**Kick-off: wheeled two-armed robot for work in homes**

Our service teams support people who can't manage kitchen work alone. We need a floor robot that a remote operator can drive and teach in clients' homes. We'll build five a year for our own fleet. It is a premium product: dependable work matters more than unit cost.

**Where it works**
- It passes a clear doorway of 800 × 2,000 mm and weighs no more than 120 kg.
- It drives in any direction at 0.5 m/s, including sideways along a worktop.
- With its base still, it turns its upper body a quarter turn either way and leans forward.
- Drinks spilled on it from above must not reach the electrics.

**What it does**
- It takes things from shelves 400 to 1,500 mm high. The operator sees both shelves from above.
- Each hand makes short lifts of 1.4 kg at full reach, and grips jars up to 100 mm across.

**Power and computing**
- It runs for 2 hours at an average of 700 W.
- It uses our BB-2590 packs: 112 × 62 × 127 mm, 28.8 V, 10 Ah, 1.4 kg. We charge them outside the robot. One person changes them without tools.
- It carries our standard computer: 290 × 180 × 170 mm, 7 kg, 12 V, 450 W.

**Safety**
- It parks unpowered on a 5° ramp.
- A 50 N push at shoulder height lifts no wheel.
- After an emergency stop or power loss it holds its posture.
- A trapped person can be freed without starting the computer.

**Who makes it**
Our robot workshop machines metal, works sheet and prints plastic, and can buy castings. It can't lay up fibre laminates, and five robots a year won't pay for steel moulds. One small team assembles and services them, so repeated units are welcome.

## Design

**Two shelf heights, one pair of eyes**

The shelves settle the body. From the shoulder's bend to the finger pads I plan an arm of 119 + 205 + 207 + 104 + 104 + 252 = 991 mm. On a fixed column with shoulders at 1,534 mm, the hands stop at 543 mm, above the low shelf. With shoulders at 1,300 mm they get down, but the cameras, 200 to 290 mm higher, barely look over the top shelf.

A telescopic lift would solve the height and be harder to overturn, but it can't lean. I choose a folding torso: yaw, three pitch joints, yaw. Its long links measure 431 and 356 mm between joints. Standing at work, its shoulders are at 1,534 mm and the head's tilt axis at 1,663 mm. With the shank 80° back and the thigh 60° forward, the shoulders drop to about 1,317 mm. A straight arm then meets the 400 mm level about 270 mm ahead of the base.

The links lie alternately 63 mm either side of the pitch joints' middle plane, so they fold past each other.

**A base that goes sideways**

Two driven wheels with castors can't move sideways. Roller wheels can, but their small rollers suit crumbs and thresholds badly. I use four steered, driven wheels of 150 mm. Each steers ±135°, because its motor leads rise through the hollow steering shaft.

Up a 5° ramp, 100 kg needs 85 N, plus 100 N to accelerate at 1 m/s² and about 20 N for rolling. Four wheels at 6 N m give 4 × 6 / 0.075 = 320 N. With half the weight on one tyre, turning it in place takes about 490 N × 0.8 × 0.01 m = 4 N m; the steering is rated at 12. The two 6005 ball bearings that carry the shaft feel a sideways skid more than the weight: 392 N at the floor loads the lower one with 392 × 230 / 38 = 2,370 N, about a third of its static rating.

The chassis is two aluminium plates, 8 and 10 mm thick, joined by seven posts. The packs hang under the lower plate and the computer stands on it. The swivel's actuator reaches down to about 394 mm above the floor and the computer's top is at 426 mm, so the column can't stand over the computer. I put it 35 mm ahead of the front axles. The price is balance: the controller must refuse many poses that the joints could reach.

**One torso joint, five times**

I allow 45 kg above the ankle, with loads in both hands. With its centre 0.5 m off the joint, farther than balance allows, the torque is 45 × 9.81 × 0.5 = 221 N m. Knee and hip carry less mass, and the yaw joints see little gravity.

One actuator therefore serves all five. Its motor gives 2.1 N m × 160 × 0.75 = 252 N m, and at this speed the strain wave gear allows about 240. The brake holds 3 × 160 = 480 N m, the gear's peak. Twelve M5 screws at 7 kN each, with friction of 0.15 on a 50 mm radius, hold 630 N m. A crossed roller bearing takes the tilting load.

A stainless tube through each joint returns the output angle to the encoder. Its 11 mm lined bore takes torso power and bus, but no camera leads. Those and the arm feeds hang outside in one bundle.

The links are tubes 120 mm across with 4 mm walls. Welding would need many fixtures, and milling from solid would waste most of the block. Thirty elbows a year suit sand casting in A356, with machined flanges. At 480 N m the closed tube sees 480,000 / 40,900 = 12 MPa. The opening under each cover is weaker and needs a load test. Some of the middle elbows' end screws are driven through holes in the back, which a film then closes.

**Arms at their limit**

I buy the arm actuators, with drives and slip rings inside: 12 N m rated and 30 peak for the first four joints, 3.6 and 7 for the last three. At full reach the load alone asks 1.4 × 9.81 × 0.991 = 13.6 N m of the shoulder. With the arm's own weight I estimate 31, just over the peak. At the wrist the load asks 1.4 × 9.81 × 0.356 = 4.9 N m, and about 6.6 with the hand. Both are short lifts near the peak. Bigger units would add weight high up, but the shoulder needs them. At the wrist 0.4 N m is too little to rest on an estimate: the torque must be measured, and a stronger unit fitted if it passes 7. The neck uses the small units: 2 kg at 0.1 m is 2 N m.

Laminate would suit the arm shells, but we can't make it. They become investment castings with 1.5 mm walls and bored collars.

In each hand one servo winds two tendons. At 1.5 N m on a 4 mm radius they share 375 N. Through a 16.5 mm arm at the finger's root, each pad 91 mm out presses with 187 × 16.5 / 91 = 34 N, less friction. Open, the pads stand about 135 mm apart.

**Skins, packs and spills**

Joint covers, chest covers, head shell and fingers are sintered in PA12, which needs no mould and allows screw wells and hollows. The base's shells are ABS sheet bent hot over a form. Plates and trays are laser cut; shafts, flanges and housings are turned.

Two hours at 700 W is 1,400 Wh. Five packs give 1,440, which leaves nothing for losses; six give 1,728. They lie on a slide behind a door with two thumb screws. The deck is a formed dish, and a gutter round the column drains what runs into its slot out over the front.

Higher up, a drink could run in through the roofs' holes for camera leads, the gap round the neck, the 0.4 mm seam between the chest covers and the 0.5 mm gap between them and each shoulder's socket. When the head looks down, the 0.4 mm gap round the hatch in its back faces up; when it looks up, so do the gaps round its face and lenses. Rubber plugs, slit to each lead, fill the holes. The chest's collar stands 18 mm above its roof, and a rubber skirt on the neck hangs 8 mm down outside it, with 1 mm of room to turn. The skirt is slit too, and goes on after the chest covers. Silicone fills their seam, all these slits and the gaps at shoulders, hatch, face and lenses, and is cut for service.

**Building and freeing it**

Wheel modules, packs' tray and computer go on the lower plate, then the upper plate with the swivel. The torso is built upward from bench-tested actuators. Chest, head and arms follow, then the base's shells and deck; the packs go in last.

A stop first ramps the drives down. One second later two contactors open and the torso and wheel brakes close. A selector and a spring-return key release one torso joint at a time from the packs, without the computer.

**Check against the brief**

- Doorway: height met, at most about 1,855 mm of 2,000 at work, with the head tilted up. Width is about 700 mm of 800 with arms folded fore and aft: 391 mm to the left elbow and 309 to the hanging cable loop. The loop may swing, so this is to be tested.
- Mass: met by estimate, about 100 kg of 120; to be weighed.
- Any direction at 0.5 m/s: met. The wheels steer ±135°, and 2.5 turns a second give 1.18 m/s. Only the tyres give, so uneven floors are a weak spot. Grip there is to be tested before release; if a wheel loses it, the modules need springs.
- Turning and leaning: the quarter turn is met at the waist, which turns 170° either way. The outside cables limit swivel and waist together to 180°. Leaning is limited by balance and is to be tested.
- Shelves and view: the hands reach both heights, and the cameras look down on both shelves. At the low shelf the arm comes steeply from above, so reaching far into it, and balance there, are to be tested.
- 1.4 kg lift: missed at full reach by estimate, since it asks 31 N m of a peak of 30. With the arm slightly bent it is to be tested. It can't be held for long. Before release, the shoulder's first two joints need stronger actuators. Their size, their weight, and the bracket and shells that fit them have to be worked out. The wrist, at 6.6 of 7 N m, stays open too.
- 100 mm jars: the opening is met, 135 mm. The hold is to be tested, since the pads slant outward on a jar that wide.
- Two hours: met with new packs, 1,728 / 700 = 2.5 hours, so losses may take 19%. Aged packs are to be tested.
- Packs and computer: met; packs change without tools, and a 600 W converter feeds the computer's 450 W.
- 5° ramp: met. The brakes hold 4 × 0.1 × 25 / 0.075 = 133 N against 85.
- 50 N push: to be tested. If the controller keeps the centre of mass 130 mm inside the tyres, the shoulders at their highest, 1.84 m, take 981 × 0.13 / 1.84 = 69 N.
- Holding posture: met for the torso, 480 N m against 221, missed for the arms and neck. Their actuators have no brakes, so they sink against their gearing. The grippers have no brake either, so a load may slip. Either can hurt someone, so before release all these drives need holding brakes that can be freed without the computer. Their weight has to be added to the torque sums, since the wrist has only 0.4 N m left.
- Freeing a person: provided for at the torso, to be tested. Arms, neck, grippers and wheels have no release. The first three need one with their holding brakes, and must then give way by hand. The force to push the wheels back must be measured, and a release added if it is too high.
- Spills: to be tested on the whole robot. Deck and gutter drain the base. At chest and head the leads' holes are plugged, the skirt overlaps the collar by 8 mm, and silicone fills the covers' seam and the gaps at shoulders, hatch, face and lenses. Nothing yet seals the 0.5 mm gap between deck and shells, the shells' side seams and rear vents, the torso covers' seams, the arm joints, or the depth cameras and gripper servos with their plugs. These need seals or hoods before release.
- Unit cost: not costed.

The model doesn't have the changes needed before release yet: it still has the weaker shoulder actuators, and no holding brakes in the arms, neck and grippers. The silicone at hatch, face and lenses isn't in it either, nor are the seals and hoods that spills still call for.

design.py (build123d, millimetres) builds the pieces and their assembly, and ends with product, the parts list, where each made piece names the folder of its shop programs. Its other words: bodies: what moves as one, the first standing still; joins: how the copies of a body hold; joints: a tree, each at 0 in the pose drawn; stops: copies that meet at the end of a range; couples: gears, screws, belts and cables; rolls: how it runs on the floor; springs: their two ends; cables: drawn only; order: each copy with the way it comes from, and how far; show: about six seconds of the product at work; along: threaded on before the wire is fixed; yearly: how many are made in a year; spec: the ratings, loads, sizes and flows of such a product; drives: what moves each axis; tools: tool points with their payload. Part 1 of 5:

FILE: design.py
"""Home robot: four steered wheels, a five-axis torso, two seven-axis arms with tendon grippers, and a camera head."""
import math
from collections import defaultdict
from typing import NamedTuple

from build123d import *


# ---------------------------------------------------------------- threads and fits
PITCH = {2.5: 0.45, 3: 0.5, 4: 0.7, 5: 0.8, 6: 1.0, 8: 1.25}
TAP_DRILL = {2.5: 2.05, 3: 2.5, 4: 3.3, 5: 4.2, 6: 5.0, 8: 6.8}
CLEAR = {2.5: 2.9, 3: 3.4, 4: 4.5, 5: 5.5, 6: 6.6, 8: 9.0}
SINK = {3: 6.8, 4: 9.0}  # ISO 10642 heads
PILOT_PLAY, FLANGE_PLAY = 0.04, 0.1  # off a spigot's diameter: in a turned seat, and in a casting's
BEARING_GRIP, BEARING_PLAY, JOURNAL_GRIP, RING_FIT = 0.02, 0.02, 0.01, 0.02  # on a diameter: a seat as N7, a sliding fit as H6 or g6, a journal as k5, a pressed ring
DOWEL_SEAT = 3.98  # reamed, so that a dowel of 4 m6 stays tight in warm aluminium
BOND_PLAY = 0.06  # off a bush that is bonded in
LEAD_IN = 0.5

# ---------------------------------------------------------------- torso
COLUMN_X, ANKLE_Z = -143, 738
LINK_OFFSET = 63  # from a pitch joint's middle plane to the axis of each of its links
TUBE_D, TUBE_WALL, BAND_W = 120, 4, 12
LONG, MIDDLE, SHORT = 232, 187, 157  # elbows, from the joint's axis to the tube's end
COVER_TIP = {LONG: 184, MIDDLE: 146, SHORT: 122}
SHANK, THIGH = LONG + BAND_W + MIDDLE, MIDDLE + BAND_W + SHORT
SHANK_LEAN, THIGH_LEAN, TRUNK_LEAN, CHEST_YAW = 62.5, -40.5, -9, 1.5  # lean: back from upright
RIM_Z, FACET_Z, FACET_X, FACET_R = 0.5, 1.5, 110, 10
FACET_PANEL, PANEL_MARGIN, PANEL_CORNER, PANEL_FLOOR = (74, 103), (6, 10), 3.5, 3  # sunk in a middle elbow's facet: its arc and the middle of its tip; its margin at the drum and its tip's radius
SEAM_Z, SEAM_SLOPE, SEAM_LIP = 80, 23, 5
COVER_TOP, COVER_WALL, COVER_SCREW_Y, COVER_SCREW_BACK, COVER_SCREW_R, LUG_DEPTH = 134, 2.5, 40.5, 61, 51, 9
WELL_D, WELL_SILLS = 6, ((72, 7.5), (-72, 7.5), (180, 42))  # each screw's well opens on its downhill side: angle, and height of its blunt sill over the seam
LAND_BACK, LAND_HALF, LAND_RUN = 1.5, 61, 68  # a cover's tip ends in a land of about 1, on an ellipse: its set-back and half width, and the land's length
# Torso flange: spigot 88 H7, one dowel of 4, and 16 places on a circle of 100: twelve for M5, and four for the actuator's own case screws
SEAT, FLANGE_T, SPIGOT_D, BOLT_CIRCLE, BOLT_PLACES, CASE_PLACES = 37, 8, 88, 100, 16, (2, 5, 10, 13)
ACCESS_D, FILM_T, FILM_ARC, FILM_Z = 10, 0.5, 136, (6, 79.5)  # ways for a driver through the back of a middle elbow, and the film over them
CAST_STOCK, DRAFT, SPOT_D, SLEEVE_FLOOR = 2, 1.2, 10, 4
# Torso actuator, along z from the joint's middle plane toward the motor: size 32 strain wave gear, 76 mm motor
GEAR_D, GEAR_RATIO, FLEX_D, FLEX_BOSS_D, FLEX_BORE, FLEX_CIRCLE = 110, 160, 82, 54, 26, 40
ROLLER_Z, SPLINE_Z, WAVE_Z, FLEX_FLOOR, CLAMP_T = (-28, -12), (9, 29), (13, 27), (-11, -6), 4
ROLLER_D, OUTPUT_SEAL_D, HUB_END = 80, 88, -45
STATOR_D, STATOR_GRIP, STATOR_Z, WINDING, ROTOR_D, ROTOR_BORE = 76, 0.09, (49, 74), 5, 50, 28  # the housing is shrunk on
FRONT_BEARING, FRONT_BEARING_Z, REAR_BEARING, BELL_Z = (30, 42, 7), 36, (25, 37, 7), (80, 89)
SHAFT_SEAL, SHAFT_SEAL_Z, TUBE_SEAL, TUBE_BUSH, WAVE_WASHER = (30, 40, 4), 31, (15, 32, 5), (15.06, 17, 8), (32.5, 36.5, 0.8)
SHAFT_BORE, WAVE_CIRCLE, BRAKE_SEAT, BRAKE_FLATS, ENCODER_SEAT = 16, 23.5, 24, 22, 21
BRAKE_D, BRAKE_END, BRAKE_CIRCLE, BELL_CIRCLE, BOARD_CIRCLE = 64, 104, 56, 81.5, 80
LEAD_R, LEAD_ANGLES, LEAD_BUSH = 34.2, (-108, -90, -72), (2.4, 4)
TUBE_OD, TUBE_ID, TUBE_SEAT, TUBE_END, LINER_BORE, CUP_MOUTH = 15, 12, 14, 116, 11, 76
BOARD_T, BOARD_D, BOARD_HOLE, PHASE_PITCH, POSTS = 1.6, 87, 20, 3.5, (20, 8)
READER_Z = BELL_Z[1] + POSTS[0]
BOARD_Z = READER_Z + BOARD_T + POSTS[1]
READ_HEAD, ENCODER_GAP, MOTOR_RING_T = 0.6, 0.4, 2.5  # a read head's height over its board, and the air between it and its ring
SHAFT_Z = (22, READER_Z - READ_HEAD - ENCODER_GAP)

# ---------------------------------------------------------------- arms and neck
class Actuator(NamedTuple):
    name: str
    seat: float  # the diameter that the shells fit over
    collar: float
    screws: int
    body: tuple  # diameter and length of the case behind its seat
    nose: tuple  # the same of the output
    rated: float
    peak: float
    speed: float


LARGE = Actuator("Large", 74.5, 82, 6, (56, 38), (36, 26), 12, 30, 36)
SMALL = Actuator("Small", 58, 64, 6, (42, 32), (28, 22), 3.6, 7, 48)
SHELL_STOP, SEAT_END, SCREW_ROW, RING_HALF, RING_T = 2.5, 14, 7, 10.5, 1.4
LINK_WALL, COLLAR_PLAY = 1.5, 0.05  # of the cast shells, and in their bored collars
RING_GRIP, RING_RIB, SEAM_GROOVE = 0.2, (0.7, 2), 1
SHOULDER_LINK, UPPER_ARM, FOREARM, WRIST_LINK, FOREARM_OFFSET = 119, 205, 207, 104, 10
# Sections from a link's bend to its roll: x, half width, bottom, widest line, top, fullness below and above
SHOULDER_ROWS = [(0, 42, 11, 18, 56, 0.85, 0.56), (15, 40.5, 11, 18.5, 53.5, 0.85, 0.56), (32, 35, 11, 20, 46, 0.8, 0.58), (46, 32, 11, 22, 42, 0.7, 0.62), (60, 32, 3, 20, 41, 0.6, 0.6),
                 (75, 33.5, -20, 10, 41.5, 0.55, 0.56), (89, 38, -38, 2, 42, 0.55, 0.55), (100, 42, -42, 0, 42, 0.55, 0.55), (108, 42, -42, 0, 42, 0.55, 0.55)]
UPPER_ARM_ROWS = [(0, 42, 11, 18, 56, 0.85, 0.56), (46, 40, 11, 21, 53, 0.75, 0.56), (85, 38.5, -3, 18, 49, 0.58, 0.56), (125, 39.5, -24, 10, 45, 0.55, 0.55),
                  (165, 41.5, -39, 2, 42.5, 0.55, 0.55), (184, 42, -42, 0, 42, 0.55, 0.55), (194, 42, -42, 0, 42, 0.55, 0.55)]
FOREARM_ROWS = [(0, 42, 11, 18, 56, 0.85, 0.56), (46, 37, 11, 22, 52, 0.75, 0.56), (95, 31.5, 1, 22, 46.5, 0.58, 0.56), (145, 31, -16, 13, 43.5, 0.55, 0.55),
                (182, 32.5, -22.5, 10, 42.5, 0.55, 0.55), (196, 32.5, -22.5, 10, 42.5, 0.55, 0.55)]
WRIST_ROWS = [(0, 32.5, 11, 17, 45, 0.85, 0.56), (12, 31.7, 11, 17.5, 44, 0.85, 0.56), (26, 28.5, 11, 18.5, 39, 0.8, 0.58), (37, 26.5, 11, 19, 35, 0.7, 0.6), (49, 26.5, 3, 17, 33, 0.6, 0.58),
              (63, 28.5, -15, 9, 32.5, 0.55, 0.55), (77, 31.3, -29, 2, 32.5, 0.55, 0.55), (87, 32.5, -32.5, 0, 32.5, 0.55, 0.55), (93, 32.5, -32.5, 0, 32.5, 0.55, 0.55)]
ARM_POSE = {"left": (-80, 92, 84, -71, 166, 34, -98), "right": (-99, -64, -135, 136, 131, 52, 56)}
ARM_RANGE = (None, 133, None, 150, None, 115, None)

# ---------------------------------------------------------------- wrist and gripper, along z from the last roll joint; the servo is on +y
CAN_END, MOUNT_SPIGOT, MOUNT_END, SENSOR_D, SENSOR_END, SENSOR_CIRCLE = 72, 10, 75, 45, 91, 36
INTERFACE, INTERFACE_PITCH, INTERFACE_EAR = (38, 30, 14), 52, (5, 2)  # in the wrist can
PALM_Z, PALM_HALF, PALM_Y, PALM_WALL, SERVO_PLATE_T = (97, 172), 39, (-13, 9), 4, 3
TONGUE, TONGUE_SCREWS, SERVO_LEAD_Y, SERVO_BUSH = (22, 8, 14), [(-5.5, 105), (5.5, 105)], 4, (4, 5)
PIVOT, REAR_POST, PIVOT_D = (30, 163), (30, 106), 6
SERVO, SERVO_Z, HORN_X, HORN_D, HORN_CIRCLE, SERVO_SCREWS = (58, 40, 30), 138, -12, 22, 16, [(-25, 122), (25, 122), (-17, 154), (17, 154)]
SPOOL_D, SPOOL_BEARING, SPOOL_BEARING_Y, SPOOL_BOSS_D, SPOOL_PLAY = 7, (5, 13, 4), -4.5, 18, 0.3
CROSS_HOLES, CROSS_HOLE_D, KNOT, DEAD_TURNS = {1: (90, 3.7), -1: (180, 10.2)}, 1.2, (2.5, 2), 2  # for each finger's tendon: angle and z of its hole in the drum; the knot's seat
TENDON_D, TENDON_ARM, TENDON_SLOT, SECTOR, SECTOR_HALF, SECTOR_LIP = 1, 16.5, (26, -3, 2.4), (55, 130), 3, 1.2  # the sector lies under the servo plate
FINGER, FINGER_HALF, FINGER_HUB, KNUCKLE_R, KNUCKLE_HALF, TAIL, SLOT_W, TIP = 64, 8.6, 8.5, 7, 5.5, 12.5, 5.8, 42
HOOK = [((TIP - 3, -13), 11), ((TIP + 1, 28), 30), ((TIP - 4, 46), 3), ((TIP - 15, 45), 3), ((TIP - 19, FINGER_HALF), 13)]  # corners and their radii
GUIDES, GUIDE_BOSS_Y, GUIDE_R, GUIDE_HALF, FRONT_POST, PALM_FRONT_HALF = [(38, -6.5), (53, -6.5)], -1.5, 8, 11, (9, 164), 11
ANCHOR, HEEL, PIN_D = (11, -3.4), 6, 3  # on the fingertip
TIP_FACE, PAD, PAD_X = ((14, 0.4 - KNUCKLE_R), (TIP + 2, -4)), (20, 14, 2), 27  # the gripping face and its pad
FINGER_LEAN, FINGER_SWING, TIP_CURL, SQUEEZE = 13, 42, 45, 30  # squeeze: what the spool turns on past the closed pose

# ---------------------------------------------------------------- chest, from the waist joint's middle plane; -x is forward
CHEST_FLOOR, CHEST_PLATE_T, CHEST_TOP, CHEST_WALL = SEAT + SLEEVE_FLOOR, 8, 161, 2.5
SHOULDER_X, SHOULDER_Y, SHOULDER_Z, BRACKET_R, BRACKET_T, BRACKET_FACE = -33, 153, 112, 43, 16, 14.5
CHEST_PLAN = [(-102, 42), (-84, 142), (52, 142), (74, 88)]  # one half
CHEST_BACK = [(74, 52), (28, CHEST_TOP)]
NECK_Z, COLLAR_D, COLLAR_TOP, NECK_POST, NECK_PLATE = 138, 73, 179, 65, (76, 150, 8)
POD_X, POD_HALF, POD_BOTTOM = (-105, -62), 42, -36
NECK_PLATE_R, SOCKET_PLAY = 10, 0.1
NECK_PAN, NECK_TILT = -10, 47  # to the right, and down
# ---------------------------------------------------------------- head, along z from the tilt axis; -x is the way it looks
HEAD_X, HEAD_HALF, HEAD_Z, HEAD_R, HEAD_WALL = (-64, 72), 58, (44, 109.5), 22, 2.5
STEREO_BASE, STEREO_Z, STEREO_CAMERA, STEREO_X = 70, 77, (29, 29, 16), -42
FACE_T, FACE_INSET, STEREO_BAR_T, CHEEK_T = 3, HEAD_WALL + 0.18, 3, 2
HEAD_HUB, HEAD_HUB_Z, HEAD_BACK, FACE_POST = (30, 36, 28), 80, 4, 16
HEAD_OPENING, HEAD_REBATE, HEAD_HATCH_T, USB_SLOT = (80, 40, 10), (98, 48, 14), 2, (18, 8)  # a hatch in the back carries the hub
DEPTH_CAMERA, DEPTH_ROWS, DEPTH_SCREWS, DEPTH_FAN = (99, 20, 23), (128, 162), 45, 10
CARRIER_X, CARRIER_HALF, CARRIER_T, CARRIER_TOP, CARRIER_LEG, CARRIER_FOOT, HEAD_CIRCLE = -62, 102, 7, 176, 28, 6, 36

# ---------------------------------------------------------------- base
BASE_X = 54  # the middle of the base
END_FLAT, CORNER_R, CORNER_TURN, LINK_FLAT, BOW_R = 168, 80, 82, 5, 1420  # a quarter of its outline, from the middle of an end
SHELL_Z, SHELL_T, PANEL_T, GLUE, PANEL_LAP = (80, 549), 3, 2, 0.1, 12
SHELL_BOW = {"front": 5.48, "rear": 10.48}  # degrees of the bowed side that each half covers
WINDOW = {"front": (3.2, 145, 396), "rear": (8.3, 143, 483)}  # bow to its end, bottom, top
WINDOW_R, NOTCH_W, NOTCH_Z, NOTCH_R = 62, 130, 476, 15
DECK_T, DECK_DROP, DECK_RIM, DECK_SLOPE, DECK_SLOT = 3, 18, 8, 34, 136
GUTTER_R, GUTTER_WALL, GUTTER_FLOOR, GUTTER_FALL, GUTTER_COLLAR, GUTTER_PLAY, SPOUT = 80, 2, 9, 2, 22, 0.1, (106, 4, 8)  # under the deck's slot; the spout's width, overhang and cheeks
LOWER_Z, UPPER_T, PLATE_INSET, POST_D = (222, 230), 10, 8, 20
POST_PLACES = [(-193, -2), (-193, 128), (-55, 10), (-55, 116), (-55, -112), (292, -135), (292, 135)]
DECK_POSTS, DECK_POST, WASHER_T = [(-130, -160), (-40, 190), (245, -150), (245, 150)], 55, 0.8
BATTERY, BATTERY_X, TRAY_T, TRAY_R, TRAY_HALF, TRAY_FLANGE = (112, 62, 127), 165, 2, 2, 94, 118  # BB-2590 packs, lying with their sockets outward
PACK_Z, PACK_SOCKET, PACK_NOTCH, PACK_PITCH = LOWER_Z[0] - 0.5 - BATTERY[0] / 2, 20, (312, -162), BATTERY[1] + 0.3
SLIDE_LIP, SLIDE_HALF, SLIDE_EAR, SLIDE_GRIP = 22, 91.5, 100, (110, 18)  # the packs lie on a slide
HATCH_HALF, HATCH_Z, HATCH_R, HATCH_GAP, HATCH_BLOCK, THUMB_Y = 117, (105, 224), 6, 0.8, (30, 12, 45), 108  # the packs' door
COMPUTER, COMPUTER_X, COMPUTER_LIFT = (290, 180, 170), 118, 26
POWER_BOARD, POWER_BOARD_X = (180, 124), 90
BUTTON_Z, BUTTON_HOLE, RIGHT = 510, 22.4, {"front": 1, "rear": -1}  # the robot's right, along the y of each half
SIDE_SWITCHES = {"front": {"Emergency stop button": 3.4}, "rear": {"Brake release key": 8.2, "Joint selector": 6.4}}  # on the right side, so many degrees along each half's bow
SWITCH_AT, CLIP_AT, LEAD_AT, VENTS = (90, BUTTON_Z), (-150, BUTTON_Z), (60, 445), range(-40, 41, 10)  # on the rear face
BUNDLE_D, GROMMET_D, CLIP_RISE, LOOP_Z = 22, 29, 19, 280  # the room that the outside bundle takes
FAN, FAN_AT, FAN_MOUTH, FAN_PITCH = (120, 25), (0, 320), 114, 105
# ---------------------------------------------------------------- wheel module; along its axle, z is 0 in the middle of the tyre
WHEELS, STEER_ANGLE, STEER_RANGE = [(-108, -172), (200, -172), (-108, 172), (200, 172)], 28, 135
WHEEL_D, TYRE_W, RIM_D, HUB_WEB, HUB_CIRCLE = 150, 40, 96, (-14, -8), 31.5
LEG_Z, LEG_HALF, LEG_BOTTOM, LEG_TOP, TUB_END, TUB_TOP, CAP_T = (34, 50), 42, -47, 92, 72, -3, 7
GEARHEAD_D, WHEEL_MOTOR_D, WHEEL_MOTOR_END, GEARHEAD_CIRCLE = 54, 52, 68, 65
FORK_D, FORK_T, FORK_SCREWS, STEER_BEARING, STEER_BEARING_Z, STEER_BORE = 104, 10, (-18, 0, 18), (25, 47, 12), (186, 224), 10
STEER_BODY_D, STEER_FLANGE_D, STEER_FLANGE_T, STEER_CIRCLE = 56, 90, 6, 72
MODULE, GEAR_TEETH, PINION_TEETH, BACKLASH, GEAR_Z, GEAR_BORE, KEY = 1.5, 54, 18, 0.1, (243, 255), 22, 6
STEER_PILOT, STEER_MOTOR_CIRCLE = 32, 42
CASE_Z, CASE_R, CASE_NOSE, CASE_SCREWS, STEER_MOTOR = (269, 277), 50, 31, [(41, -31), (41, 31), (-52, 0)], (52, 120)

# ---------------------------------------------------------------- plugs on the two boards
DRIVE_PLUGS = {"supply": (34, -3), "bus in": (-12.5, 33), "bus out": (12.5, 33), "motor": (0, -37)}
RIM_PLUGS, RIM_PLUG_R = {"brake": -169, "encoders": 150}, 32  # angles; each of these two opens toward a notch in the rim
RIM_NOTCH, RIM_LEAD_D, RIM_LEAD_R = (39, 4), 1.5, 41.5  # radius of the notch's floor, and its width; the lead that rises in it stays inside the boards' outline
POWER_ROW = 52
POWER_PLUGS = {**{f"pack {k + 1}": (12 * k - 72, -POWER_ROW) for k in range(6)}, "computer converter": (16, -POWER_ROW), "to contactor": (76, -12), "from contactor": (76, 10),
               "safety": (-83, -17), "release": (-83, -2), "bus in": (-83, 14), "bus out": (-83, 33), "torso": (-72, POWER_ROW), "swivel": (-59, POWER_ROW),
               **{f"wheel drive {k + 1}": (12 * k - 47, POWER_ROW) for k in range(4)}, "chopper": (11, POWER_ROW), "arm converter": (24, POWER_ROW), "24 V in": (42, POWER_ROW),
               "arm 1": (57, POWER_ROW), "arm 2": (69, POWER_ROW)}
FUSE_PEG = (POWER_PLUGS["torso"][0], 33)  # the peg of the torso's fuse holder


# ================================================================ modelling helpers
FLIP = Rot(180, 0, 0)
ON_BASE, UNDER_FACE = (Align.CENTER, Align.CENTER, Align.MIN), (Align.CENTER, Align.CENTER, Align.MAX)


def sin(a):
    return math.sin(math.radians(a))


def cos(a):
    return math.cos(math.radians(a))


def frame(origin, x_dir, z_dir):
    return Plane(origin, x_dir=x_dir, z_dir=z_dir).location


def circle_of(count, d, z, start=0, down=False):
    """Places on a bolt circle; each one's z points out of the face."""
    return [Rot(0, 0, start + 360 * k / count) * Pos(d / 2, 0, z) * (FLIP if down else Pos()) for k in range(count)]


def spokes_of(count, d, z, start=0):
    """Places round a cylinder, pointing outward."""
    return [Rot(0, 0, start + 360 * k / count) * Pos(d / 2, 0, z) * Rot(0, 90, 0) for k in range(count)]


def spots(points, z, down=False):
    return [Pos(x, y, z) * (FLIP if down else Pos()) for x, y in points]


def pairs(xs, ys):
    return [(x, y) for x in xs for y in ys]


def lifted(places, dz):
    return [p * Pos(0, 0, dz) for p in places]


class Holes(NamedTuple):
    """Like holes. depth is that of the full diameter; a blind one ends in the drill's point."""
    at: list
    d: float
    depth: float
    blind: bool = False
    tap: float = 0
    thread: float = 0
    sink: float = 0
    ream: bool = False


def clear(at, size, depth, sunk=False):
    return Holes(at, CLEAR[size], depth, sink=SINK[size] if sunk else 0)


def tapped(at, size, depth, blind=False):
    return Holes(at, TAP_DRILL[size], depth + blind * math.ceil(3 * PITCH[size]), blind, size, depth)


def reamed(at, d, depth, blind=False):
    return Holes(at, d, depth, blind, ream=True)


def corners(points):
    """A turned outline of (diameter, z) or (diameter, z, chamfer), with its chamfers worked out."""
    out = []
    for k, (d, z, *size) in enumerate(points):
        if not size:
            out.append((d, z))
            continue
        for d2, z2, *_ in (points[k - 1], points[(k + 1) % len(points)]):
            part = size[0] / math.hypot((d2 - d) / 2, z2 - z)
            out.append((d + (d2 - d) * part, z + (z2 - z) * part))
    return out


def half_section(points):
    with BuildSketch(Plane.XZ) as sketch:
        Polygon(*[(d / 2, z) for d, z in corners(points)], align=None)
    return sketch.sketch


def rectangle_section(bore, d, z0, z1):
    return half_section([(bore, z0), (d, z0), (d, z1), (bore, z1)])


def drill(*groups):
    """Cuts groups of holes in the part that is being built."""
    for h in groups:
        r, mouth = h.d, h.tap or h.d
        top = [(h.sink, 0.3), (h.sink, 0), (mouth, (mouth - h.sink) / 2)] if h.sink else [(mouth, 0.3)]
        if h.blind:
            step = [(mouth, -h.thread), (r, -h.thread)] if h.tap else []
            foot = [*step, (r, -h.depth), (0, -h.depth - 0.3 * r)]
        else:
            foot = [(mouth, -h.depth - 0.3), (0, -h.depth - 0.3)]
        with BuildPart() as hole:
            revolve(half_section([(0, 0.3), *top, *foot]), Axis.Z)
        with Locations(*h.at):
            add(hole.part, rotation=(0, 0, 40), mode=Mode.SUBTRACT)


def threads_of(*groups):
    """The tapped holes of a bought unit."""
    return [{"male": False, "d": h.tap, "pitch": PITCH[h.tap], "from": list(p.position), "to": list((p * Pos(0, 0, -h.thread)).position)} for h in groups for p in h.at]


def belt_round(*circles):
    """The outline of a belt drawn tight round circles (x, y, radius), given anticlockwise."""
    touch = []
    for (x, y, r), (x2, y2, r2) in zip(circles, circles[1:] + circles[:1]):
        touch.append(math.degrees(math.atan2(y2 - y, x2 - x) - math.acos((r - r2) / math.hypot(x2 - x, y2 - y))))
    edges = []
    for k, (x, y, r) in enumerate(circles):
        a, b, (x2, y2, r2) = touch[k - 1], touch[k], circles[(k + 1) % len(circles)]
        edges.append(Edge.make_three_point_arc(*[(x + r * cos(t), y + r * sin(t)) for t in (a, a + (b - a) % 360 / 2, b)]))
        edges.append(Edge.make_line((x + r * cos(b), y + r * sin(b)), (x2 + r2 * cos(b), y2 + r2 * sin(b))))
    return Face(Wire(edges))


def drawn_along(*circles):
    """Where a taut cord leaves and meets circles (x, y, radius), as (point, heading). A circle lies on its right, or with a negative radius on its left."""
    points = []
    for (x, y, r), (x2, y2, r2) in zip(circles, circles[1:]):
        a = math.degrees(math.atan2(y2 - y, x2 - x) + math.asin((r2 - r) / math.hypot(x2 - x, y2 - y)))
        points += [((u - w * sin(a), v + w * cos(a), 0), (cos(a), sin(a), 0)) for u, v, w in ((x, y, r), (x2, y2, r2))]
    return points


def eased(rows, count):
    """Rows at even steps, on curves that pass through the given rows and never overshoot them."""
    steps = [math.hypot(b[0] - a[0], 0.5 * (b[2] - a[2])) for a, b in zip(rows, rows[1:])]
    rates = [[(v - u) / h for u, v in zip(a, b)] for a, b, h in zip(rows, rows[1:], steps)]
    slopes = [[1] + [0] * 6, *([2 * p * q / (p + q) if p * q > 0 else 0 for p, q in zip(a, b)] for a, b in zip(rates, rates[1:])), rates[-1]]
    out = []
    for i in range(count):
        s, k = i * sum(steps) / (count - 1), 0
        while k < len(steps) - 1 and s > steps[k]:
            s, k = s - steps[k], k + 1
        t, h = s / steps[k], steps[k]
        out.append([(1 + 2 * t) * (1 - t) ** 2 * a + t * (1 - t) ** 2 * h * p + t * t * (3 - 2 * t) * b + t * t * (t - 1) * h * q
                    for a, b, p, q in zip(rows[k], rows[k + 1], slopes[k], slopes[k + 1])])
    return out


def quadrants(row, side):
    """The lower and the upper curve of one side of a section. A fullness of 0.55 gives an ellipse, 1 nearly a corner."""
    x, half, z0, mid, z1, under, over = row
    y = side * half
    return [Edge.make_bezier((x, 0, z), (x, y * full, z), (x, y, mid + (z - mid) * full), (x, y, mid)) for z, full in ((z0, under), (z1, over))]


def spoon(rows, wall=0, short=0, count=18):
    """A smooth body along X through rows (x, half width, bottom, widest line, top, fullness below, fullness above).
    Its first section is swung round Z into a dome. With a wall: the room inside, which ends short of the far end."""
    rows = eased([*rows[:-1], (rows[-1][0] - short, *rows[-1][1:])], count)
    if wall:
        near = [(rows[k - 1], rows[min(k + 1, count - 1)]) if k else None for k in range(count)]
        thick = [[wall * (math.hypot(1, (n[1][i] - n[0][i]) / (n[1][0] - n[0][0])) if n else 1) for i in range(5)] for n in near]
        rows = [(r[0], r[1] - t[1], r[2] + t[2], r[3], r[4] - t[4], *r[5:]) for r, t in zip(rows, thick)]
    shank = Solid.make_loft([Wire(quadrants(r, 1) + quadrants(r, -1)) for r in rows])
    dome = [Face.revolve(curve, 180, Axis.Z) for curve in quadrants(rows[0], 1)]
    return Solid(Shell([f for f in shank.faces() if f.center().X > 0.5] + dome)).fix()


# ================================================================ standard parts
SCREW_HEADS = {"ISO4762": {2.5: (4.5, 2.5, 2), 3: (5.5, 3, 2.5), 4: (7, 4, 3), 5: (8.5, 5, 4), 6: (10, 6, 5), 8: (13, 8, 6)},
               "ISO7380": {3: (5.7, 1.65, 2), 4: (7.6, 2.2, 2.5), 5: (9.5, 2.75, 3)},
               "ISO10642": {3: (6.72, 1.86, 2), 4: (8.96, 2.48, 2.5)}}


def make_screw(kind, d, length):
    head, high, key = SCREW_HEADS[kind][d]
    top = {"ISO4762": [(d, 0), (head, 0), (head, high, 0.1 * d), (0, high)],
           "ISO7380": [(d, 0), (head, 0), (head, 0.15 * high), (0.91 * head, 0.4 * high), (0.45 * head, high), (0, high)],
           "ISO10642": [(d, -high), (head, 0), (0, 0)]}[kind]
    with BuildPart() as screw:
        revolve(half_section([(0, -length), (d, -length, 0.12 * d), *top]), Axis.Z)
        with BuildSketch(Plane.XY.offset(top[-1][1])):
            RegularPolygon(key / 2, 6, major_radius=False)
        extrude(amount=-0.55 * high, mode=Mode.SUBTRACT)
    return screw.part


def make_nut(d, flats, height):
    with BuildPart() as nut:
        with BuildSketch():
            RegularPolygon(flats / 2, 6, major_radius=False)
            Circle(d / 2, mode=Mode.SUBTRACT)
        extrude(amount=height)
    return nut.part


def make_ring(bore, d, z0, z1):
    with BuildPart() as ring:
        revolve(rectangle_section(bore, d, z0, z1), Axis.Z)
    return ring.part


def make_bearing_ring(bore, d, width, outer):
    split = bore + 0.32 * (d - bore)
    return make_ring(split + 0.1, d, 0, width) if outer else make_ring(bore, split, 0, width)


def make_pin(d, length):
    with BuildPart() as pin:
        revolve(half_section([(0, 0), (d, 0, 0.3), (d, length, 0.3), (0, length)]), Axis.Z)
    return pin.part


def make_standoff(length, d=3, flats=5.5):
    """Hexagon standoff, male below and female above."""
    with BuildPart() as standoff:
        with BuildSketch():
            RegularPolygon(flats / 2, 6, major_radius=False)
        extrude(amount=length)
        with Locations((0, 0, -2 * d)):
            Cylinder(d / 2, 2 * d, align=ON_BASE)
        with Locations((0, 0, length - 2 * d)):
            Cylinder(d / 2, 2 * d, align=ON_BASE, mode=Mode.SUBTRACT)
    return standoff.part


def standoff_threads(length, d=3):
    return [{"male": True, "d": d, "pitch": PITCH[d], "from": [0, 0, 0], "to": [0, 0, -2 * d]},
            {"male": False, "d": d, "pitch": PITCH[d], "from": [0, 0, length], "to": [0, 0, length - 2 * d]}]


# ================================================================ torso links
def flange_bolts(z, down=False, case=False):
    return [p for k, p in enumerate(circle_of(BOLT_PLACES, BOLT_CIRCLE, z, 180 / BOLT_PLACES, down)) if (k in CASE_PLACES) == case]


def flange_dowel(z, down=False):
    return circle_of(1, BOLT_CIRCLE, z, down=down)


def flange_holes(z, depth, where=Pos()):
    """Screw and dowel holes of a torso flange whose seat is at z."""
    return [clear([where * p for p in flange_bolts(z, True)], 5, depth), Holes([where * p for p in flange_dowel(z, True)], 4.1, depth)]


def tube_end(length):
    """The frame in which an elbow's end flange lies as its joint flange does in its own."""
    return frame((length + SEAT, 0, LINK_OFFSET), (0, 0, 1), (-1, 0, 0))


def seam_slope(length):
    """The sloping part of a cover's seat, from the cover's tip."""
    return Pos(COVER_TIP[length], 0, LINK_OFFSET + TUBE_D / 2) * Rot(0, -SEAM_SLOPE, 0)


def over_seam(length, lift=0):
    """Side view of all that lies on the cover's side of the seam."""
    tip, top = COVER_TIP[length], LINK_OFFSET + TUBE_D / 2
    foot = tip - (top - SEAM_Z) * cos(SEAM_SLOPE) / sin(SEAM_SLOPE)
    with BuildSketch(Plane.XZ) as sketch:
        with Locations((0, lift)):
            Polygon((-TUBE_D, SEAM_Z), (foot, SEAM_Z), (tip + 30 * cos(SEAM_SLOPE), top + 30 * sin(SEAM_SLOPE)), (tip + 30, 200), (-TUBE_D, 200), align=None)
    return sketch.sketch


def cover_screws(length):
    return [seam_slope(length) * Pos(-COVER_SCREW_BACK, side * COVER_SCREW_Y, 0) for side in (1, -1)] + [Pos(-COVER_SCREW_R, 0, SEAM_Z)]


def elbow_skin(length, rim=RIM_Z):
    with BuildPart() as gusset:
        extrude(belt_round((0, 0, TUBE_D / 2 - 1), (FACET_X, 0, FACET_R)), LINK_OFFSET, dir=(0, 0, 1))
        with BuildSketch(Plane.YZ):  # its underside has draft from the parting at y = 0
            Polygon((0, FACET_Z), (TUBE_D, FACET_Z + TUBE_D * sin(DRAFT)), (0, 4 * TUBE_D), (-TUBE_D, FACET_Z + TUBE_D * sin(DRAFT)), align=None)
        extrude(amount=TUBE_D + 10, both=True, mode=Mode.INTERSECT)
    with BuildPart() as skin:
        with Locations((0, 0, rim)):
            Cylinder(TUBE_D / 2, LINK_OFFSET + TUBE_D / 2 - rim, rotation=(0, 0, 180), align=ON_BASE)
        with BuildSketch(Plane.YZ):
            with Locations(Pos(0, LINK_OFFSET) * Rot(0, 0, 90)):
                Circle(TUBE_D / 2 - 0.2)
        extrude(amount=length)
        add(gusset.part)
    return skin.part


def elbow_room(length):
    """The cored hollow, less the cup that takes the gear and the lugs for the cover."""
    bore, back = TUBE_D / 2 - TUBE_WALL, SEAT + FLANGE_T + CAST_STOCK
    with BuildPart() as drum:
        with Locations((0, 0, back)):
            Cylinder(bore, TUBE_D - 30, align=ON_BASE)
        fillet(drum.edges().group_by(Axis.Z)[0], CAST_STOCK)
    with BuildPart() as room:
        with BuildSketch(Plane.YZ):
            with Locations(Pos(0, LINK_OFFSET) * Rot(0, 0, 90)):
                Circle(bore - 0.2)
        extrude(amount=length - FLANGE_T - CAST_STOCK)
        fillet(room.edges().group_by(Axis.X)[-1], CAST_STOCK)
        Cylinder(TUBE_D / 2 + 0.5, back, align=ON_BASE, mode=Mode.SUBTRACT)
        add(drum.part)
        with BuildSketch(seam_slope(length) * Pos(-SEAM_LIP, 0, -14)):  # leaves a blunt lip where the seam runs out
            with BuildLine():
                Line((-70, -44), (-70, 44))
                Bezier((-70, 44), (-26, 37), (0, 19), (0, 0))
                Bezier((0, 0), (0, -19), (-26, -37), (-70, -44))
            make_face()
        extrude(amount=18, dir=(-sin(SEAM_SLOPE), 0, cos(SEAM_SLOPE)))
        for lug, outward, width in zip(cover_screws(length), (90, -90, 180), (11, 11, 8)):
            with Locations(lug * Rot(0, 0, outward) * Pos(-4.5, 0, -LUG_DEPTH)):
                Box(24, width, LUG_DEPTH + 2 * CAST_STOCK, align=(Align.MIN, Align.CENTER, Align.MIN), mode=Mode.SUBTRACT)
    return room.part


def elbow_holes(length):
    """A link's screws pass through its middle elbow and the band, into the long or the short one."""
    depth = FLANGE_T + CAST_STOCK
    bolts, dowel = flange_holes(SEAT, depth, tube_end(length))
    return {"joint": flange_holes(SEAT, depth), "end": [bolts if length == MIDDLE else tapped(bolts.at, 5, depth), dowel], "cover": [tapped(cover_screws(length), 3, LUG_DEPTH)]}


def access_holes():
    """In line with those screws of a middle elbow's end flange that lie below the cover's seam; from the drum's back to the far side of the cup."""
    return [p for p in (tube_end(MIDDLE) * bolt for bolt in flange_bolts(SEAT + MIDDLE - TUBE_D / 2 - 2)) if p.position.Z < SEAM_Z]


def facet_panel():
    (arc, tip), (margin, r) = FACET_PANEL, PANEL_MARGIN
    with BuildSketch() as panel:
        add(belt_round((0, 0, TUBE_D / 2 - margin), (tip, 0, r)))
        with Locations(Rot(0, 0, 180)):
            Circle(arc, mode=Mode.SUBTRACT)
        fillet(panel.vertices().group_by(Axis.X)[0], PANEL_CORNER)
    return panel.sketch


def make_elbow(length):
    """Half of a torso link. The gear lies in the cup at its joint; both flanges are alike."""
    cup, back = TUBE_D - 2 * TUBE_WALL, SEAT + FLANGE_T
    with BuildPart() as elbow:
        add(elbow_skin(length))
        add(elbow_room(length), mode=Mode.SUBTRACT)
        extrude(over_seam(length), TUBE_D, both=True, mode=Mode.SUBTRACT)
        spigot = [(SPIGOT_D + 2 * LEAD_IN, SEAT), (SPIGOT_D, SEAT + LEAD_IN)]
        revolve(half_section([(0, 0), (cup, 0), (cup, SEAT), *spigot, (SPIGOT_D, back + 3), (0, back + 3)]), Axis.Z, mode=Mode.SUBTRACT)
        with Locations(*flange_bolts(back)):
            Cylinder(SPOT_D / 2, 2 * CAST_STOCK + 0.5, align=ON_BASE, mode=Mode.SUBTRACT)
        end = half_section([(0, SEAT), *spigot, (SPIGOT_D, back), (BOLT_CIRCLE + SPOT_D, back), (BOLT_CIRCLE + SPOT_D, back + 4), (0, back + 4)])
        revolve(tube_end(length) * end, Axis((0, 0, LINK_OFFSET), (1, 0, 0)), mode=Mode.SUBTRACT)
        drill(*(h for holes in elbow_holes(length).values() for h in holes))
        if length == MIDDLE:
            with Locations(*access_holes()):
                Cylinder(ACCESS_D / 2, TUBE_D + 4, align=ON_BASE, mode=Mode.SUBTRACT)
            extrude(facet_panel(), PANEL_FLOOR, dir=(0, 0, 1), mode=Mode.SUBTRACT)
    return elbow.part


def make_long_elbow():
    return make_elbow(LONG)


def make_middle_elbow():
    return make_elbow(MIDDLE)


def make_short_elbow():
    return make_elbow(SHORT)


def make_access_film():
    bore = TUBE_D + 2 * GLUE
    with BuildPart() as film:
        revolve(Rot(0, 0, 180 - FILM_ARC / 2) * rectangle_section(bore, bore + 2 * FILM_T, *FILM_Z), Axis.Z, FILM_ARC)
    return film.part


def cover_rows(length):
    tip, mid = COVER_TIP[length], LINK_OFFSET
    return [(0, 60, 40, mid, 139, 0.55, 0.98), (0.55 * (tip - 68), 58.5, 40, mid, 138, 0.55, 0.83), (tip - 68, 55.5, 40, mid, 134.5, 0.55, 0.64),
            (tip - 34, 54, 40, mid, 129, 0.55, 0.56), (tip + 8, 56, 40, mid, 122, 0.55, 0.55)]


def make_joint_cover(length):
    """Teardrop cover: a flat over the actuator that flows down into the link's tube."""
    rows, seats = cover_rows(length), cover_screws(length)
    with BuildPart() as room:
        add(spoon(rows, COVER_WALL, 1, 10))
        split(bisect_by=Plane.XY.offset(COVER_TOP - COVER_WALL), keep=Keep.BOTTOM)
        with Locations(*lifted(seats, -1)):
            Cylinder(4.5, 70, align=ON_BASE, mode=Mode.SUBTRACT)
    with BuildPart() as cover:
        add(spoon(rows, count=10))
        split(bisect_by=Plane.XY.offset(COVER_TOP), keep=Keep.BOTTOM)
        add(room.part, mode=Mode.SUBTRACT)
        extrude(over_seam(length), TUBE_D, both=True, mode=Mode.INTERSECT)
        with BuildSketch(seam_slope(length) * Pos(-LAND_BACK, 0, 0)):
            Rectangle(2 * LAND_RUN, TUBE_D)
            Ellipse(TUBE_D / 2 / sin(SEAM_SLOPE), LAND_HALF, align=(Align.MAX, Align.CENTER), mode=Mode.SUBTRACT)
        extrude(amount=2 * COVER_WALL, both=True, mode=Mode.SUBTRACT)
        with Locations(*lifted(seats, 3)):
            Cylinder(WELL_D / 2, 70, align=ON_BASE, mode=Mode.SUBTRACT)
        with Locations(*[seat * Rot(0, 0, downhill) * Pos(0, 0, sill) for seat, (downhill, sill) in zip(seats, WELL_SILLS)]):
            Box(WELL_D, WELL_D, 30, align=(Align.MIN, Align.CENTER, Align.MIN), mode=Mode.SUBTRACT)
        drill(clear(lifted(seats, 3), 3, 3))
        if length == LONG:  # the ankle's cover has a round panel
            with Locations((0, 0, COVER_TOP - 0.6)):
                Cylinder(44, 1, align=ON_BASE, mode=Mode.SUBTRACT)
    return cover.part


def make_long_cover():
    return make_joint_cover(LONG)


def make_middle_cover():
    return make_joint_cover(MIDDLE)


def make_short_cover():
    return make_joint_cover(SHORT)


PILOT_D, FLANGE_PILOT = SPIGOT_D - PILOT_PLAY, SPIGOT_D - FLANGE_PLAY
BAND = [(76, -BAND_W / 2 - 4, LEAD_IN), (FLANGE_PILOT, -BAND_W / 2 - 4, LEAD_IN), (FLANGE_PILOT, -BAND_W / 2), (TUBE_D, -BAND_W / 2, 1),
        (TUBE_D, BAND_W / 2, 1), (FLANGE_PILOT, BAND_W / 2), (FLANGE_PILOT, BAND_W / 2 + 4, LEAD_IN), (76, BAND_W / 2 + 4, LEAD_IN)]
BAND_HOLES = [clear(flange_bolts(BAND_W / 2), 5, BAND_W), reamed(flange_dowel(BAND_W / 2), DOWEL_SEAT, BAND_W)]


def make_link_band():
    """Centres two elbows on each other."""
    with BuildPart() as band:
        revolve(half_section(BAND), Axis.Z)
        drill(*BAND_HOLES)
    return band.part


SLEEVE = [(TUBE_D - 2 * TUBE_WALL, 1 - SEAT, LEAD_IN), (TUBE_D, 1 - SEAT, 1), (TUBE_D, SEAT + SLEEVE_FLOOR, LEAD_IN),
          (SPIGOT_D, SEAT + SLEEVE_FLOOR), (SPIGOT_D, SEAT, LEAD_IN), (TUBE_D - 2 * TUBE_WALL, SEAT)]
SLEEVE_SEAMS = [(TUBE_D - 1, TUBE_D, z, z + 1) for z in (13 - SEAT, 4, 21)]
SLEEVE_PLUGS = tapped([spokes_of(1, TUBE_D, 12, angle)[0] for angle in (-150, -138)], 3, TUBE_WALL)  # blanking screws close these two holes; they clamp nothing
SLEEVE_HOLES = flange_holes(SEAT + SLEEVE_FLOOR, SLEEVE_FLOOR)
SLEEVE_HOLES = [h._replace(at=[p * FLIP for p in h.at]) for h in SLEEVE_HOLES]


def make_yaw_sleeve():
    """Seats a yaw actuator and carries the tube's outline on over its gear."""
    with BuildPart() as sleeve:
        revolve(half_section(SLEEVE), Axis.Z)
        for seam in SLEEVE_SEAMS:
            revolve(rectangle_section(*seam), Axis.Z, mode=Mode.SUBTRACT)
        drill(*SLEEVE_HOLES, SLEEVE_PLUGS)
    return sleeve.part


# ================================================================ torso actuator
OUTPUT_FACE, HUB_TOP = FLANGE_T - SEAT, FLEX_FLOOR[1] + 2
OUTPUT = [(TUBE_SEAT, HUB_END, LEAD_IN), (FLANGE_PILOT, HUB_END, LEAD_IN), (FLANGE_PILOT, -SEAT), (GEAR_D, -SEAT, LEAD_IN), (GEAR_D, OUTPUT_FACE, LEAD_IN),
          (FLEX_BORE - PILOT_PLAY, OUTPUT_FACE), (FLEX_BORE - PILOT_PLAY, HUB_TOP, LEAD_IN), (TUBE_SEAT, HUB_TOP, 0.2)]
OUTPUT_DOWEL = [FLIP * p for p in flange_dowel(SEAT)]
OUTPUT_HOLES = [tapped(flange_bolts(-SEAT, True), 5, FLANGE_T), tapped(circle_of(8, FLEX_CIRCLE, HUB_END, down=True), 8, OUTPUT_FACE - HUB_END),
                reamed(OUTPUT_DOWEL, DOWEL_SEAT, FLANGE_T)]


def make_output_flange():
    with BuildPart() as flange:
        revolve(half_section(OUTPUT), Axis.Z)
        drill(*OUTPUT_HOLES)
    return flange.part


def case_holes(z, depth):
    """Ways for the twelve mounting screws, and for the four that hold the actuator together on the bench."""
    return [clear(flange_bolts(z), 5, depth), clear(flange_bolts(z, case=True), 4, depth)]


ROLLER_HOLES = [tapped(flange_bolts(ROLLER_Z[1]), 5, ROLLER_Z[1] - ROLLER_Z[0]), tapped(flange_bolts(ROLLER_Z[1], case=True), 4, ROLLER_Z[1] - ROLLER_Z[0])]


def make_roller_outer():
    z0, z1 = ROLLER_Z
    with BuildPart() as ring:
        revolve(half_section([(OUTPUT_SEAL_D, z0), (GEAR_D, z0), (GEAR_D, z1), (PILOT_D, z1), (PILOT_D, z1 + 2), (FLEX_D + 2, z1 + 2), (FLEX_D + 2, z1),
                              (ROLLER_D + 0.1, z1), (ROLLER_D + 0.1, z0 + 4), (OUTPUT_SEAL_D, z0 + 4)]), Axis.Z)
        drill(*ROLLER_HOLES)
    return ring.part

def make_roller_inner():
    with BuildPart() as ring:
        revolve(half_section([(FLEX_BORE, OUTPUT_FACE), (ROLLER_D, OUTPUT_FACE), (ROLLER_D, ROLLER_Z[1]), (FLEX_BOSS_D, ROLLER_Z[1]), (FLEX_BOSS_D, FLEX_FLOOR[0]), (FLEX_BORE, FLEX_FLOOR[0])]), Axis.Z)
        drill(clear(circle_of(8, FLEX_CIRCLE, FLEX_FLOOR[0]), 8, FLEX_FLOOR[0] - OUTPUT_FACE))
    return ring.part


def make_lip_seal(bore, d, width):
    with BuildPart() as seal:
        revolve(half_section([(bore + 1.6, 0), (d, 0), (d, width), (d - 2, width), (d - 2, 1), (bore + 3, 1), (bore + 2, width - 0.5), (bore, width - 0.5), (bore, width - 1.5)]), Axis.Z)
    return seal.part


GEAR_RING = [(SPIGOT_D, ROLLER_Z[1], LEAD_IN), (GEAR_D, ROLLER_Z[1], LEAD_IN), (GEAR_D, SPLINE_Z[0], LEAD_IN), (SPIGOT_D, SPLINE_Z[0], LEAD_IN)]
GEAR_RING_HOLES = case_holes(SPLINE_Z[0], SPLINE_Z[0] - ROLLER_Z[1])


def make_gear_ring():
    with BuildPart() as ring:
        revolve(half_section(GEAR_RING), Axis.Z)
        drill(*GEAR_RING_HOLES)
    return ring.part


def make_circular_spline():
    z0, z1 = SPLINE_Z
    with BuildPart() as spline:
        revolve(half_section([(FLEX_D + 0.2, z0 - 1.8), (PILOT_D, z0 - 1.8), (PILOT_D, z0), (GEAR_D, z0), (GEAR_D, z1), (PILOT_D, z1), (PILOT_D, z1 + 1.8), (FLEX_D + 0.2, z1 + 1.8)]), Axis.Z)
        drill(*case_holes(z1, z1 - z0))
    return spline.part


def make_flexspline():
    z0, z1 = FLEX_FLOOR
    with BuildPart() as cup:
        revolve(half_section([(FLEX_BORE, z0), (FLEX_D, z0, 1.5), (FLEX_D, SPLINE_Z[1]), (FLEX_D - 2, SPLINE_Z[1]), (FLEX_D - 2, z0 + 1, 1), (FLEX_BOSS_D, z0 + 1), (FLEX_BOSS_D, z1), (FLEX_BORE, z1)]), Axis.Z)
        drill(clear(circle_of(8, FLEX_CIRCLE, z1), 8, z1 - z0))
    return cup.part


WAVE_SCREWS = circle_of(4, WAVE_CIRCLE, WAVE_Z[0] + 3.5, down=True)


def make_wave_generator():
    """Its boss holds the seal that keeps the grease out of the hollow shaft."""
    (z0, z1), (_, seat, width) = WAVE_Z, TUBE_SEAL
    boss = [(SHAFT_BORE, z0), (seat, z0), (seat, z0 - width, LEAD_IN), (38, z0 - width), (38, z0)]
    with BuildPart() as plug:
        revolve(half_section([*boss, (FLEX_D - 2.2, z0), (FLEX_D - 2.2, z1), (58, z1), (58, z1 - 3), (38, z1 - 3), (38, z1), (FRONT_BEARING[0], z1), (FRONT_BEARING[0], SHAFT_Z[0]), (SHAFT_BORE, SHAFT_Z[0])]), Axis.Z)
        with Locations(*WAVE_SCREWS):
            Cylinder(3, 4, align=ON_BASE, mode=Mode.SUBTRACT)
        drill(clear(WAVE_SCREWS, 3, SHAFT_Z[0] - WAVE_SCREWS[0].position.Z))
    return plug.part


CLAMP_TOP = FLEX_FLOOR[1] + CLAMP_T
CLAMP = [(FLEX_BORE, FLEX_FLOOR[1], LEAD_IN), (FLEX_BOSS_D, FLEX_FLOOR[1], LEAD_IN), (FLEX_BOSS_D, CLAMP_TOP, LEAD_IN), (FLEX_BORE, CLAMP_TOP, LEAD_IN)]
CLAMP_HOLES = [clear(circle_of(8, FLEX_CIRCLE, CLAMP_TOP), 8, CLAMP_T)]


def make_clamp_ring():
    with BuildPart() as ring:
        revolve(half_section(CLAMP), Axis.Z)
        drill(*CLAMP_HOLES)
    return ring.part


WALL_Z = FRONT_BEARING_Z + FRONT_BEARING[2]
FRONT_SEAT, REAR_SEAT, STATOR_SEAT = FRONT_BEARING[1] + BEARING_PLAY, REAR_BEARING[1] + BEARING_PLAY, STATOR_D - STATOR_GRIP
# Both rings of the front bearing are bonded, so that it takes the wave generator's thrust either way; its journal is also the seal's track.
FRONT_JOURNAL, REAR_JOURNAL = FRONT_BEARING[0] - BEARING_PLAY, REAR_BEARING[0] + JOURNAL_GRIP
MOTOR_HOUSING = [(SPIGOT_D, SPLINE_Z[1], LEAD_IN), (GEAR_D, SPLINE_Z[1], LEAD_IN), (GEAR_D, SEAT, LEAD_IN), (FLANGE_PILOT, SEAT), (FLANGE_PILOT, BELL_Z[0], LEAD_IN),
                 (STATOR_SEAT, BELL_Z[0], LEAD_IN), (STATOR_SEAT, STATOR_Z[0]), (STATOR_D - 3, STATOR_Z[0]), (STATOR_D - 3, WALL_Z), (FRONT_SEAT, WALL_Z, LEAD_IN),
                 (FRONT_SEAT, FRONT_BEARING_Z), (37, FRONT_BEARING_Z), (37, SHAFT_SEAL_Z + SHAFT_SEAL[2]), (SHAFT_SEAL[1], SHAFT_SEAL_Z + SHAFT_SEAL[2]),
                 (SHAFT_SEAL[1], SHAFT_SEAL_Z, LEAD_IN), (SPIGOT_D, SHAFT_SEAL_Z)]
CASE_SCREW_Z = SEAT - 4.5
MOTOR_HOUSING_HOLES = [*case_holes(SEAT, FLANGE_T), reamed(flange_dowel(SEAT), DOWEL_SEAT, FLANGE_T), tapped(circle_of(3, BELL_CIRCLE, BELL_Z[0], 30), 2.5, 8, True)]
CASE_SCREW_BORE = 7.5


def make_motor_housing():
    with BuildPart() as housing:
        revolve(half_section(MOTOR_HOUSING), Axis.Z)
        with Locations(*flange_bolts(CASE_SCREW_Z, case=True)):
            Cylinder(CASE_SCREW_BORE / 2, SEAT - CASE_SCREW_Z, align=ON_BASE, mode=Mode.SUBTRACT)
        drill(*MOTOR_HOUSING_HOLES)
    return housing.part


def make_stator():
    z0, z1 = STATOR_Z
    with BuildPart() as stator:
        revolve(rectangle_section(ROTOR_D + 1, STATOR_D, z0, z1), Axis.Z)
        revolve(half_section([(ROTOR_D + 3, z0 - WINDING, 1), (STATOR_D - 6, z0 - WINDING, 1), (STATOR_D - 6, z1 + WINDING, 1), (ROTOR_D + 3, z1 + WINDING, 1)]), Axis.Z)
    return stator.part


MOTOR_RING_Z, BUSH_Z = SHAFT_Z[1] - MOTOR_RING_T, SHAFT_Z[1] - TUBE_BUSH[2]
ROTOR_SHAFT = [(SHAFT_BORE, SHAFT_Z[0], 0.3), (FRONT_JOURNAL, SHAFT_Z[0], LEAD_IN), (FRONT_JOURNAL, WALL_Z), (33, WALL_Z, 0.3), (33, STATOR_Z[0], 0.3),
               (ROTOR_BORE - PILOT_PLAY, STATOR_Z[0]), (ROTOR_BORE - PILOT_PLAY, BELL_Z[0], 0.3), (REAR_JOURNAL, BELL_Z[0]), (REAR_JOURNAL, BELL_Z[1] - 1, 0.3),
               (BRAKE_SEAT - PILOT_PLAY, BELL_Z[1] - 1), (BRAKE_SEAT - PILOT_PLAY, MOTOR_RING_Z, LEAD_IN), (ENCODER_SEAT - PILOT_PLAY, MOTOR_RING_Z),
               (ENCODER_SEAT - PILOT_PLAY, SHAFT_Z[1], 0.3), (TUBE_BUSH[1], SHAFT_Z[1], 0.3), (TUBE_BUSH[1], BUSH_Z), (SHAFT_BORE, BUSH_Z)]
ROTOR_SHAFT_HOLES = [tapped(circle_of(4, WAVE_CIRCLE, SHAFT_Z[0], down=True), 3, 8, True)]
FLATS_Z = BELL_Z[1] + 4


def make_rotor_shaft():
    with BuildPart() as shaft:
        revolve(half_section(ROTOR_SHAFT), Axis.Z)
        with Locations(*circle_of(2, BRAKE_FLATS - 0.1, FLATS_Z)):  # flats that drive the brake disc
            Box(5, BRAKE_SEAT, SHAFT_Z[1] - FLATS_Z, align=(Align.MIN, Align.CENTER, Align.MIN), mode=Mode.SUBTRACT)
        drill(*ROTOR_SHAFT_HOLES)
    return shaft.part


BELL_T, WASHER_Z = BELL_Z[1] - BELL_Z[0], BELL_Z[0] + REAR_BEARING[2]
END_BELL = [(REAR_SEAT, BELL_Z[0], LEAD_IN), (STATOR_D - 3, BELL_Z[0]), (STATOR_D - 3, BELL_Z[0] - 2), (STATOR_SEAT - PILOT_PLAY, BELL_Z[0] - 2, LEAD_IN), (STATOR_SEAT - PILOT_PLAY, BELL_Z[0]),
            (BOARD_D, BELL_Z[0], 0.3), (BOARD_D, BELL_Z[1], LEAD_IN), (32, BELL_Z[1], 0.3), (32, WASHER_Z + WAVE_WASHER[2]), (REAR_SEAT, WASHER_Z + WAVE_WASHER[2])]
BOARD_POSTS = circle_of(3, BOARD_CIRCLE, 0, 90)
MOTOR_LEADS = [(LEAD_R * cos(a), LEAD_R * sin(a)) for a in LEAD_ANGLES]
END_BELL_HOLES = [clear(circle_of(3, BELL_CIRCLE, BELL_Z[1], 30), 2.5, BELL_T), tapped(lifted(BOARD_POSTS, BELL_Z[1]), 3, BELL_T),
                  tapped(circle_of(3, BRAKE_CIRCLE, BELL_Z[1], 60), 3, BELL_T), Holes(spots(MOTOR_LEADS, BELL_Z[1]), LEAD_BUSH[1], BELL_T)]


def make_end_bell():
    with BuildPart() as bell:
        revolve(half_section(END_BELL), Axis.Z)
        drill(*END_BELL_HOLES)
    return bell.part


DISC_Z = (BRAKE_END - 5, BRAKE_END - 2)


def make_brake_body():
    """Coil, springs, armature and end plate."""
    with BuildPart() as brake:
        revolve(rectangle_section(27, BRAKE_D, BELL_Z[1], BRAKE_END), Axis.Z)
        revolve(rectangle_section(26, 50.4, DISC_Z[0] - 0.1, DISC_Z[1] + 0.1), Axis.Z, mode=Mode.SUBTRACT)
        drill(clear(circle_of(3, BRAKE_CIRCLE, BRAKE_END, 60), 3, BRAKE_END - BELL_Z[1]))
    return brake.part


def make_brake_disc():
    with BuildPart() as disc:
        with BuildSketch(Plane.XY.offset(DISC_Z[0])):
            Circle(BRAKE_SEAT / 2)
            Rectangle(BRAKE_FLATS, BRAKE_SEAT + 1, mode=Mode.INTERSECT)
        seat = extrude(amount=DISC_Z[1] - DISC_Z[0], mode=Mode.PRIVATE)
        revolve(rectangle_section(0, 50, *DISC_Z), Axis.Z)
        add(seat, mode=Mode.SUBTRACT)
    return disc.part


OUTPUT_RING_Z = READER_Z + BOARD_T + READ_HEAD + ENCODER_GAP
CABLE_TUBE = [(TUBE_ID, HUB_END, 0.2), (TUBE_SEAT - PILOT_PLAY, HUB_END, 0.3), (TUBE_SEAT - PILOT_PLAY, HUB_TOP), (TUBE_OD, HUB_TOP), (TUBE_OD, OUTPUT_RING_Z, 0.2),
              (TUBE_SEAT - PILOT_PLAY, OUTPUT_RING_Z), (TUBE_SEAT - PILOT_PLAY, TUBE_END, 0.3), (TUBE_ID, TUBE_END, 0.2)]


def make_cable_tube():
    """Turns with the output: it brings its angle back to the encoder, and keeps the cables off the rotor.
    Its shoulders place it in the flange and the encoder's ring on it; a bush in the rotor shaft steadies its far end."""
    with BuildPart() as tube:
        revolve(half_section(CABLE_TUBE), Axis.Z)
    return tube.part


def round_board(*plugs):
    """With a notch for the lead of each of these plugs."""
    with BuildSketch() as outline:
        Circle(BOARD_D / 2)
        Circle(BOARD_HOLE / 2, mode=Mode.SUBTRACT)
        with Locations(*[Rot(0, 0, RIM_PLUGS[plug]) * Pos(RIM_NOTCH[0], 0) for plug in plugs]):
            SlotOverall(BOARD_D / 2, RIM_NOTCH[1], align=(Align.MIN, Align.CENTER), mode=Mode.SUBTRACT)
        with Locations(*BOARD_POSTS):
            Circle(1.6, mode=Mode.SUBTRACT)
    return outline.sketch


def make_drive_board():
    with BuildPart() as board:
        with BuildSketch():
            add(round_board(*RIM_PLUGS))
            with Locations(DRIVE_PLUGS["motor"]), GridLocations(PHASE_PITCH, 0, 3, 1):  # for the motor's plug
                Circle(0.9, mode=Mode.SUBTRACT)
        extrude(amount=BOARD_T)
    return board.part


def make_encoder_reader():
    """A pair of opposed read heads faces the motor's ring, and another the output's; so a ring's run-out cancels."""
    with BuildPart() as reader:
        extrude(round_board("brake"), BOARD_T)
        with Locations((0, 5 - LEAD_R, 0)):  # notch for the motor's plug
            Box(34, BOARD_D / 2, 6, align=(Align.CENTER, Align.MAX, Align.CENTER), mode=Mode.SUBTRACT)
        with Locations((0, 17, -READ_HEAD), (0, -17, -READ_HEAD)):
            Box(10, 8, BOARD_T + 2 * READ_HEAD, align=ON_BASE)
    return reader.part


# ================================================================ arms
def radial_seats(size, d=None):
    """Where the radial screws of one side of an arm actuator lie, on the diameter d."""
    return spokes_of(size.screws, (d or size.collar - 0.4), SCREW_ROW, 180 / size.screws)


def radial_holes(size, where=Pos()):
    wall = (size.collar - size.seat) / 2
    return Holes([where * p for p in radial_seats(size, size.collar)], CLEAR[3], wall, sink=SINK[3] + 0.32)


def seat_threads(size, where=Pos()):
    return tapped([where * p for p in radial_seats(size, size.seat)], 3, 6, True)


def make_actuator_half(size, output):
    """Case or output of an arm actuator, each on the +z side of its seam."""
    d, length = size.nose if output else size.body
    with BuildPart() as half:
        revolve(half_section([(0, 0.05), (size.collar - 2 * SEAM_GROOVE, 0.05), (size.collar - 2 * SEAM_GROOVE, SHELL_STOP), (size.seat, SHELL_STOP), (size.seat, SEAT_END - 1, LEAD_IN), (d, SEAT_END - 1), (d, length, 3), (0, length)]), Axis.Z)
        with Locations((0, 0, -8 if output else 0)):
            Cylinder(15 if output else 15.05, 8.1, align=ON_BASE, mode=Mode.ADD if output else Mode.SUBTRACT)
        drill(seat_threads(size))
    return half.part
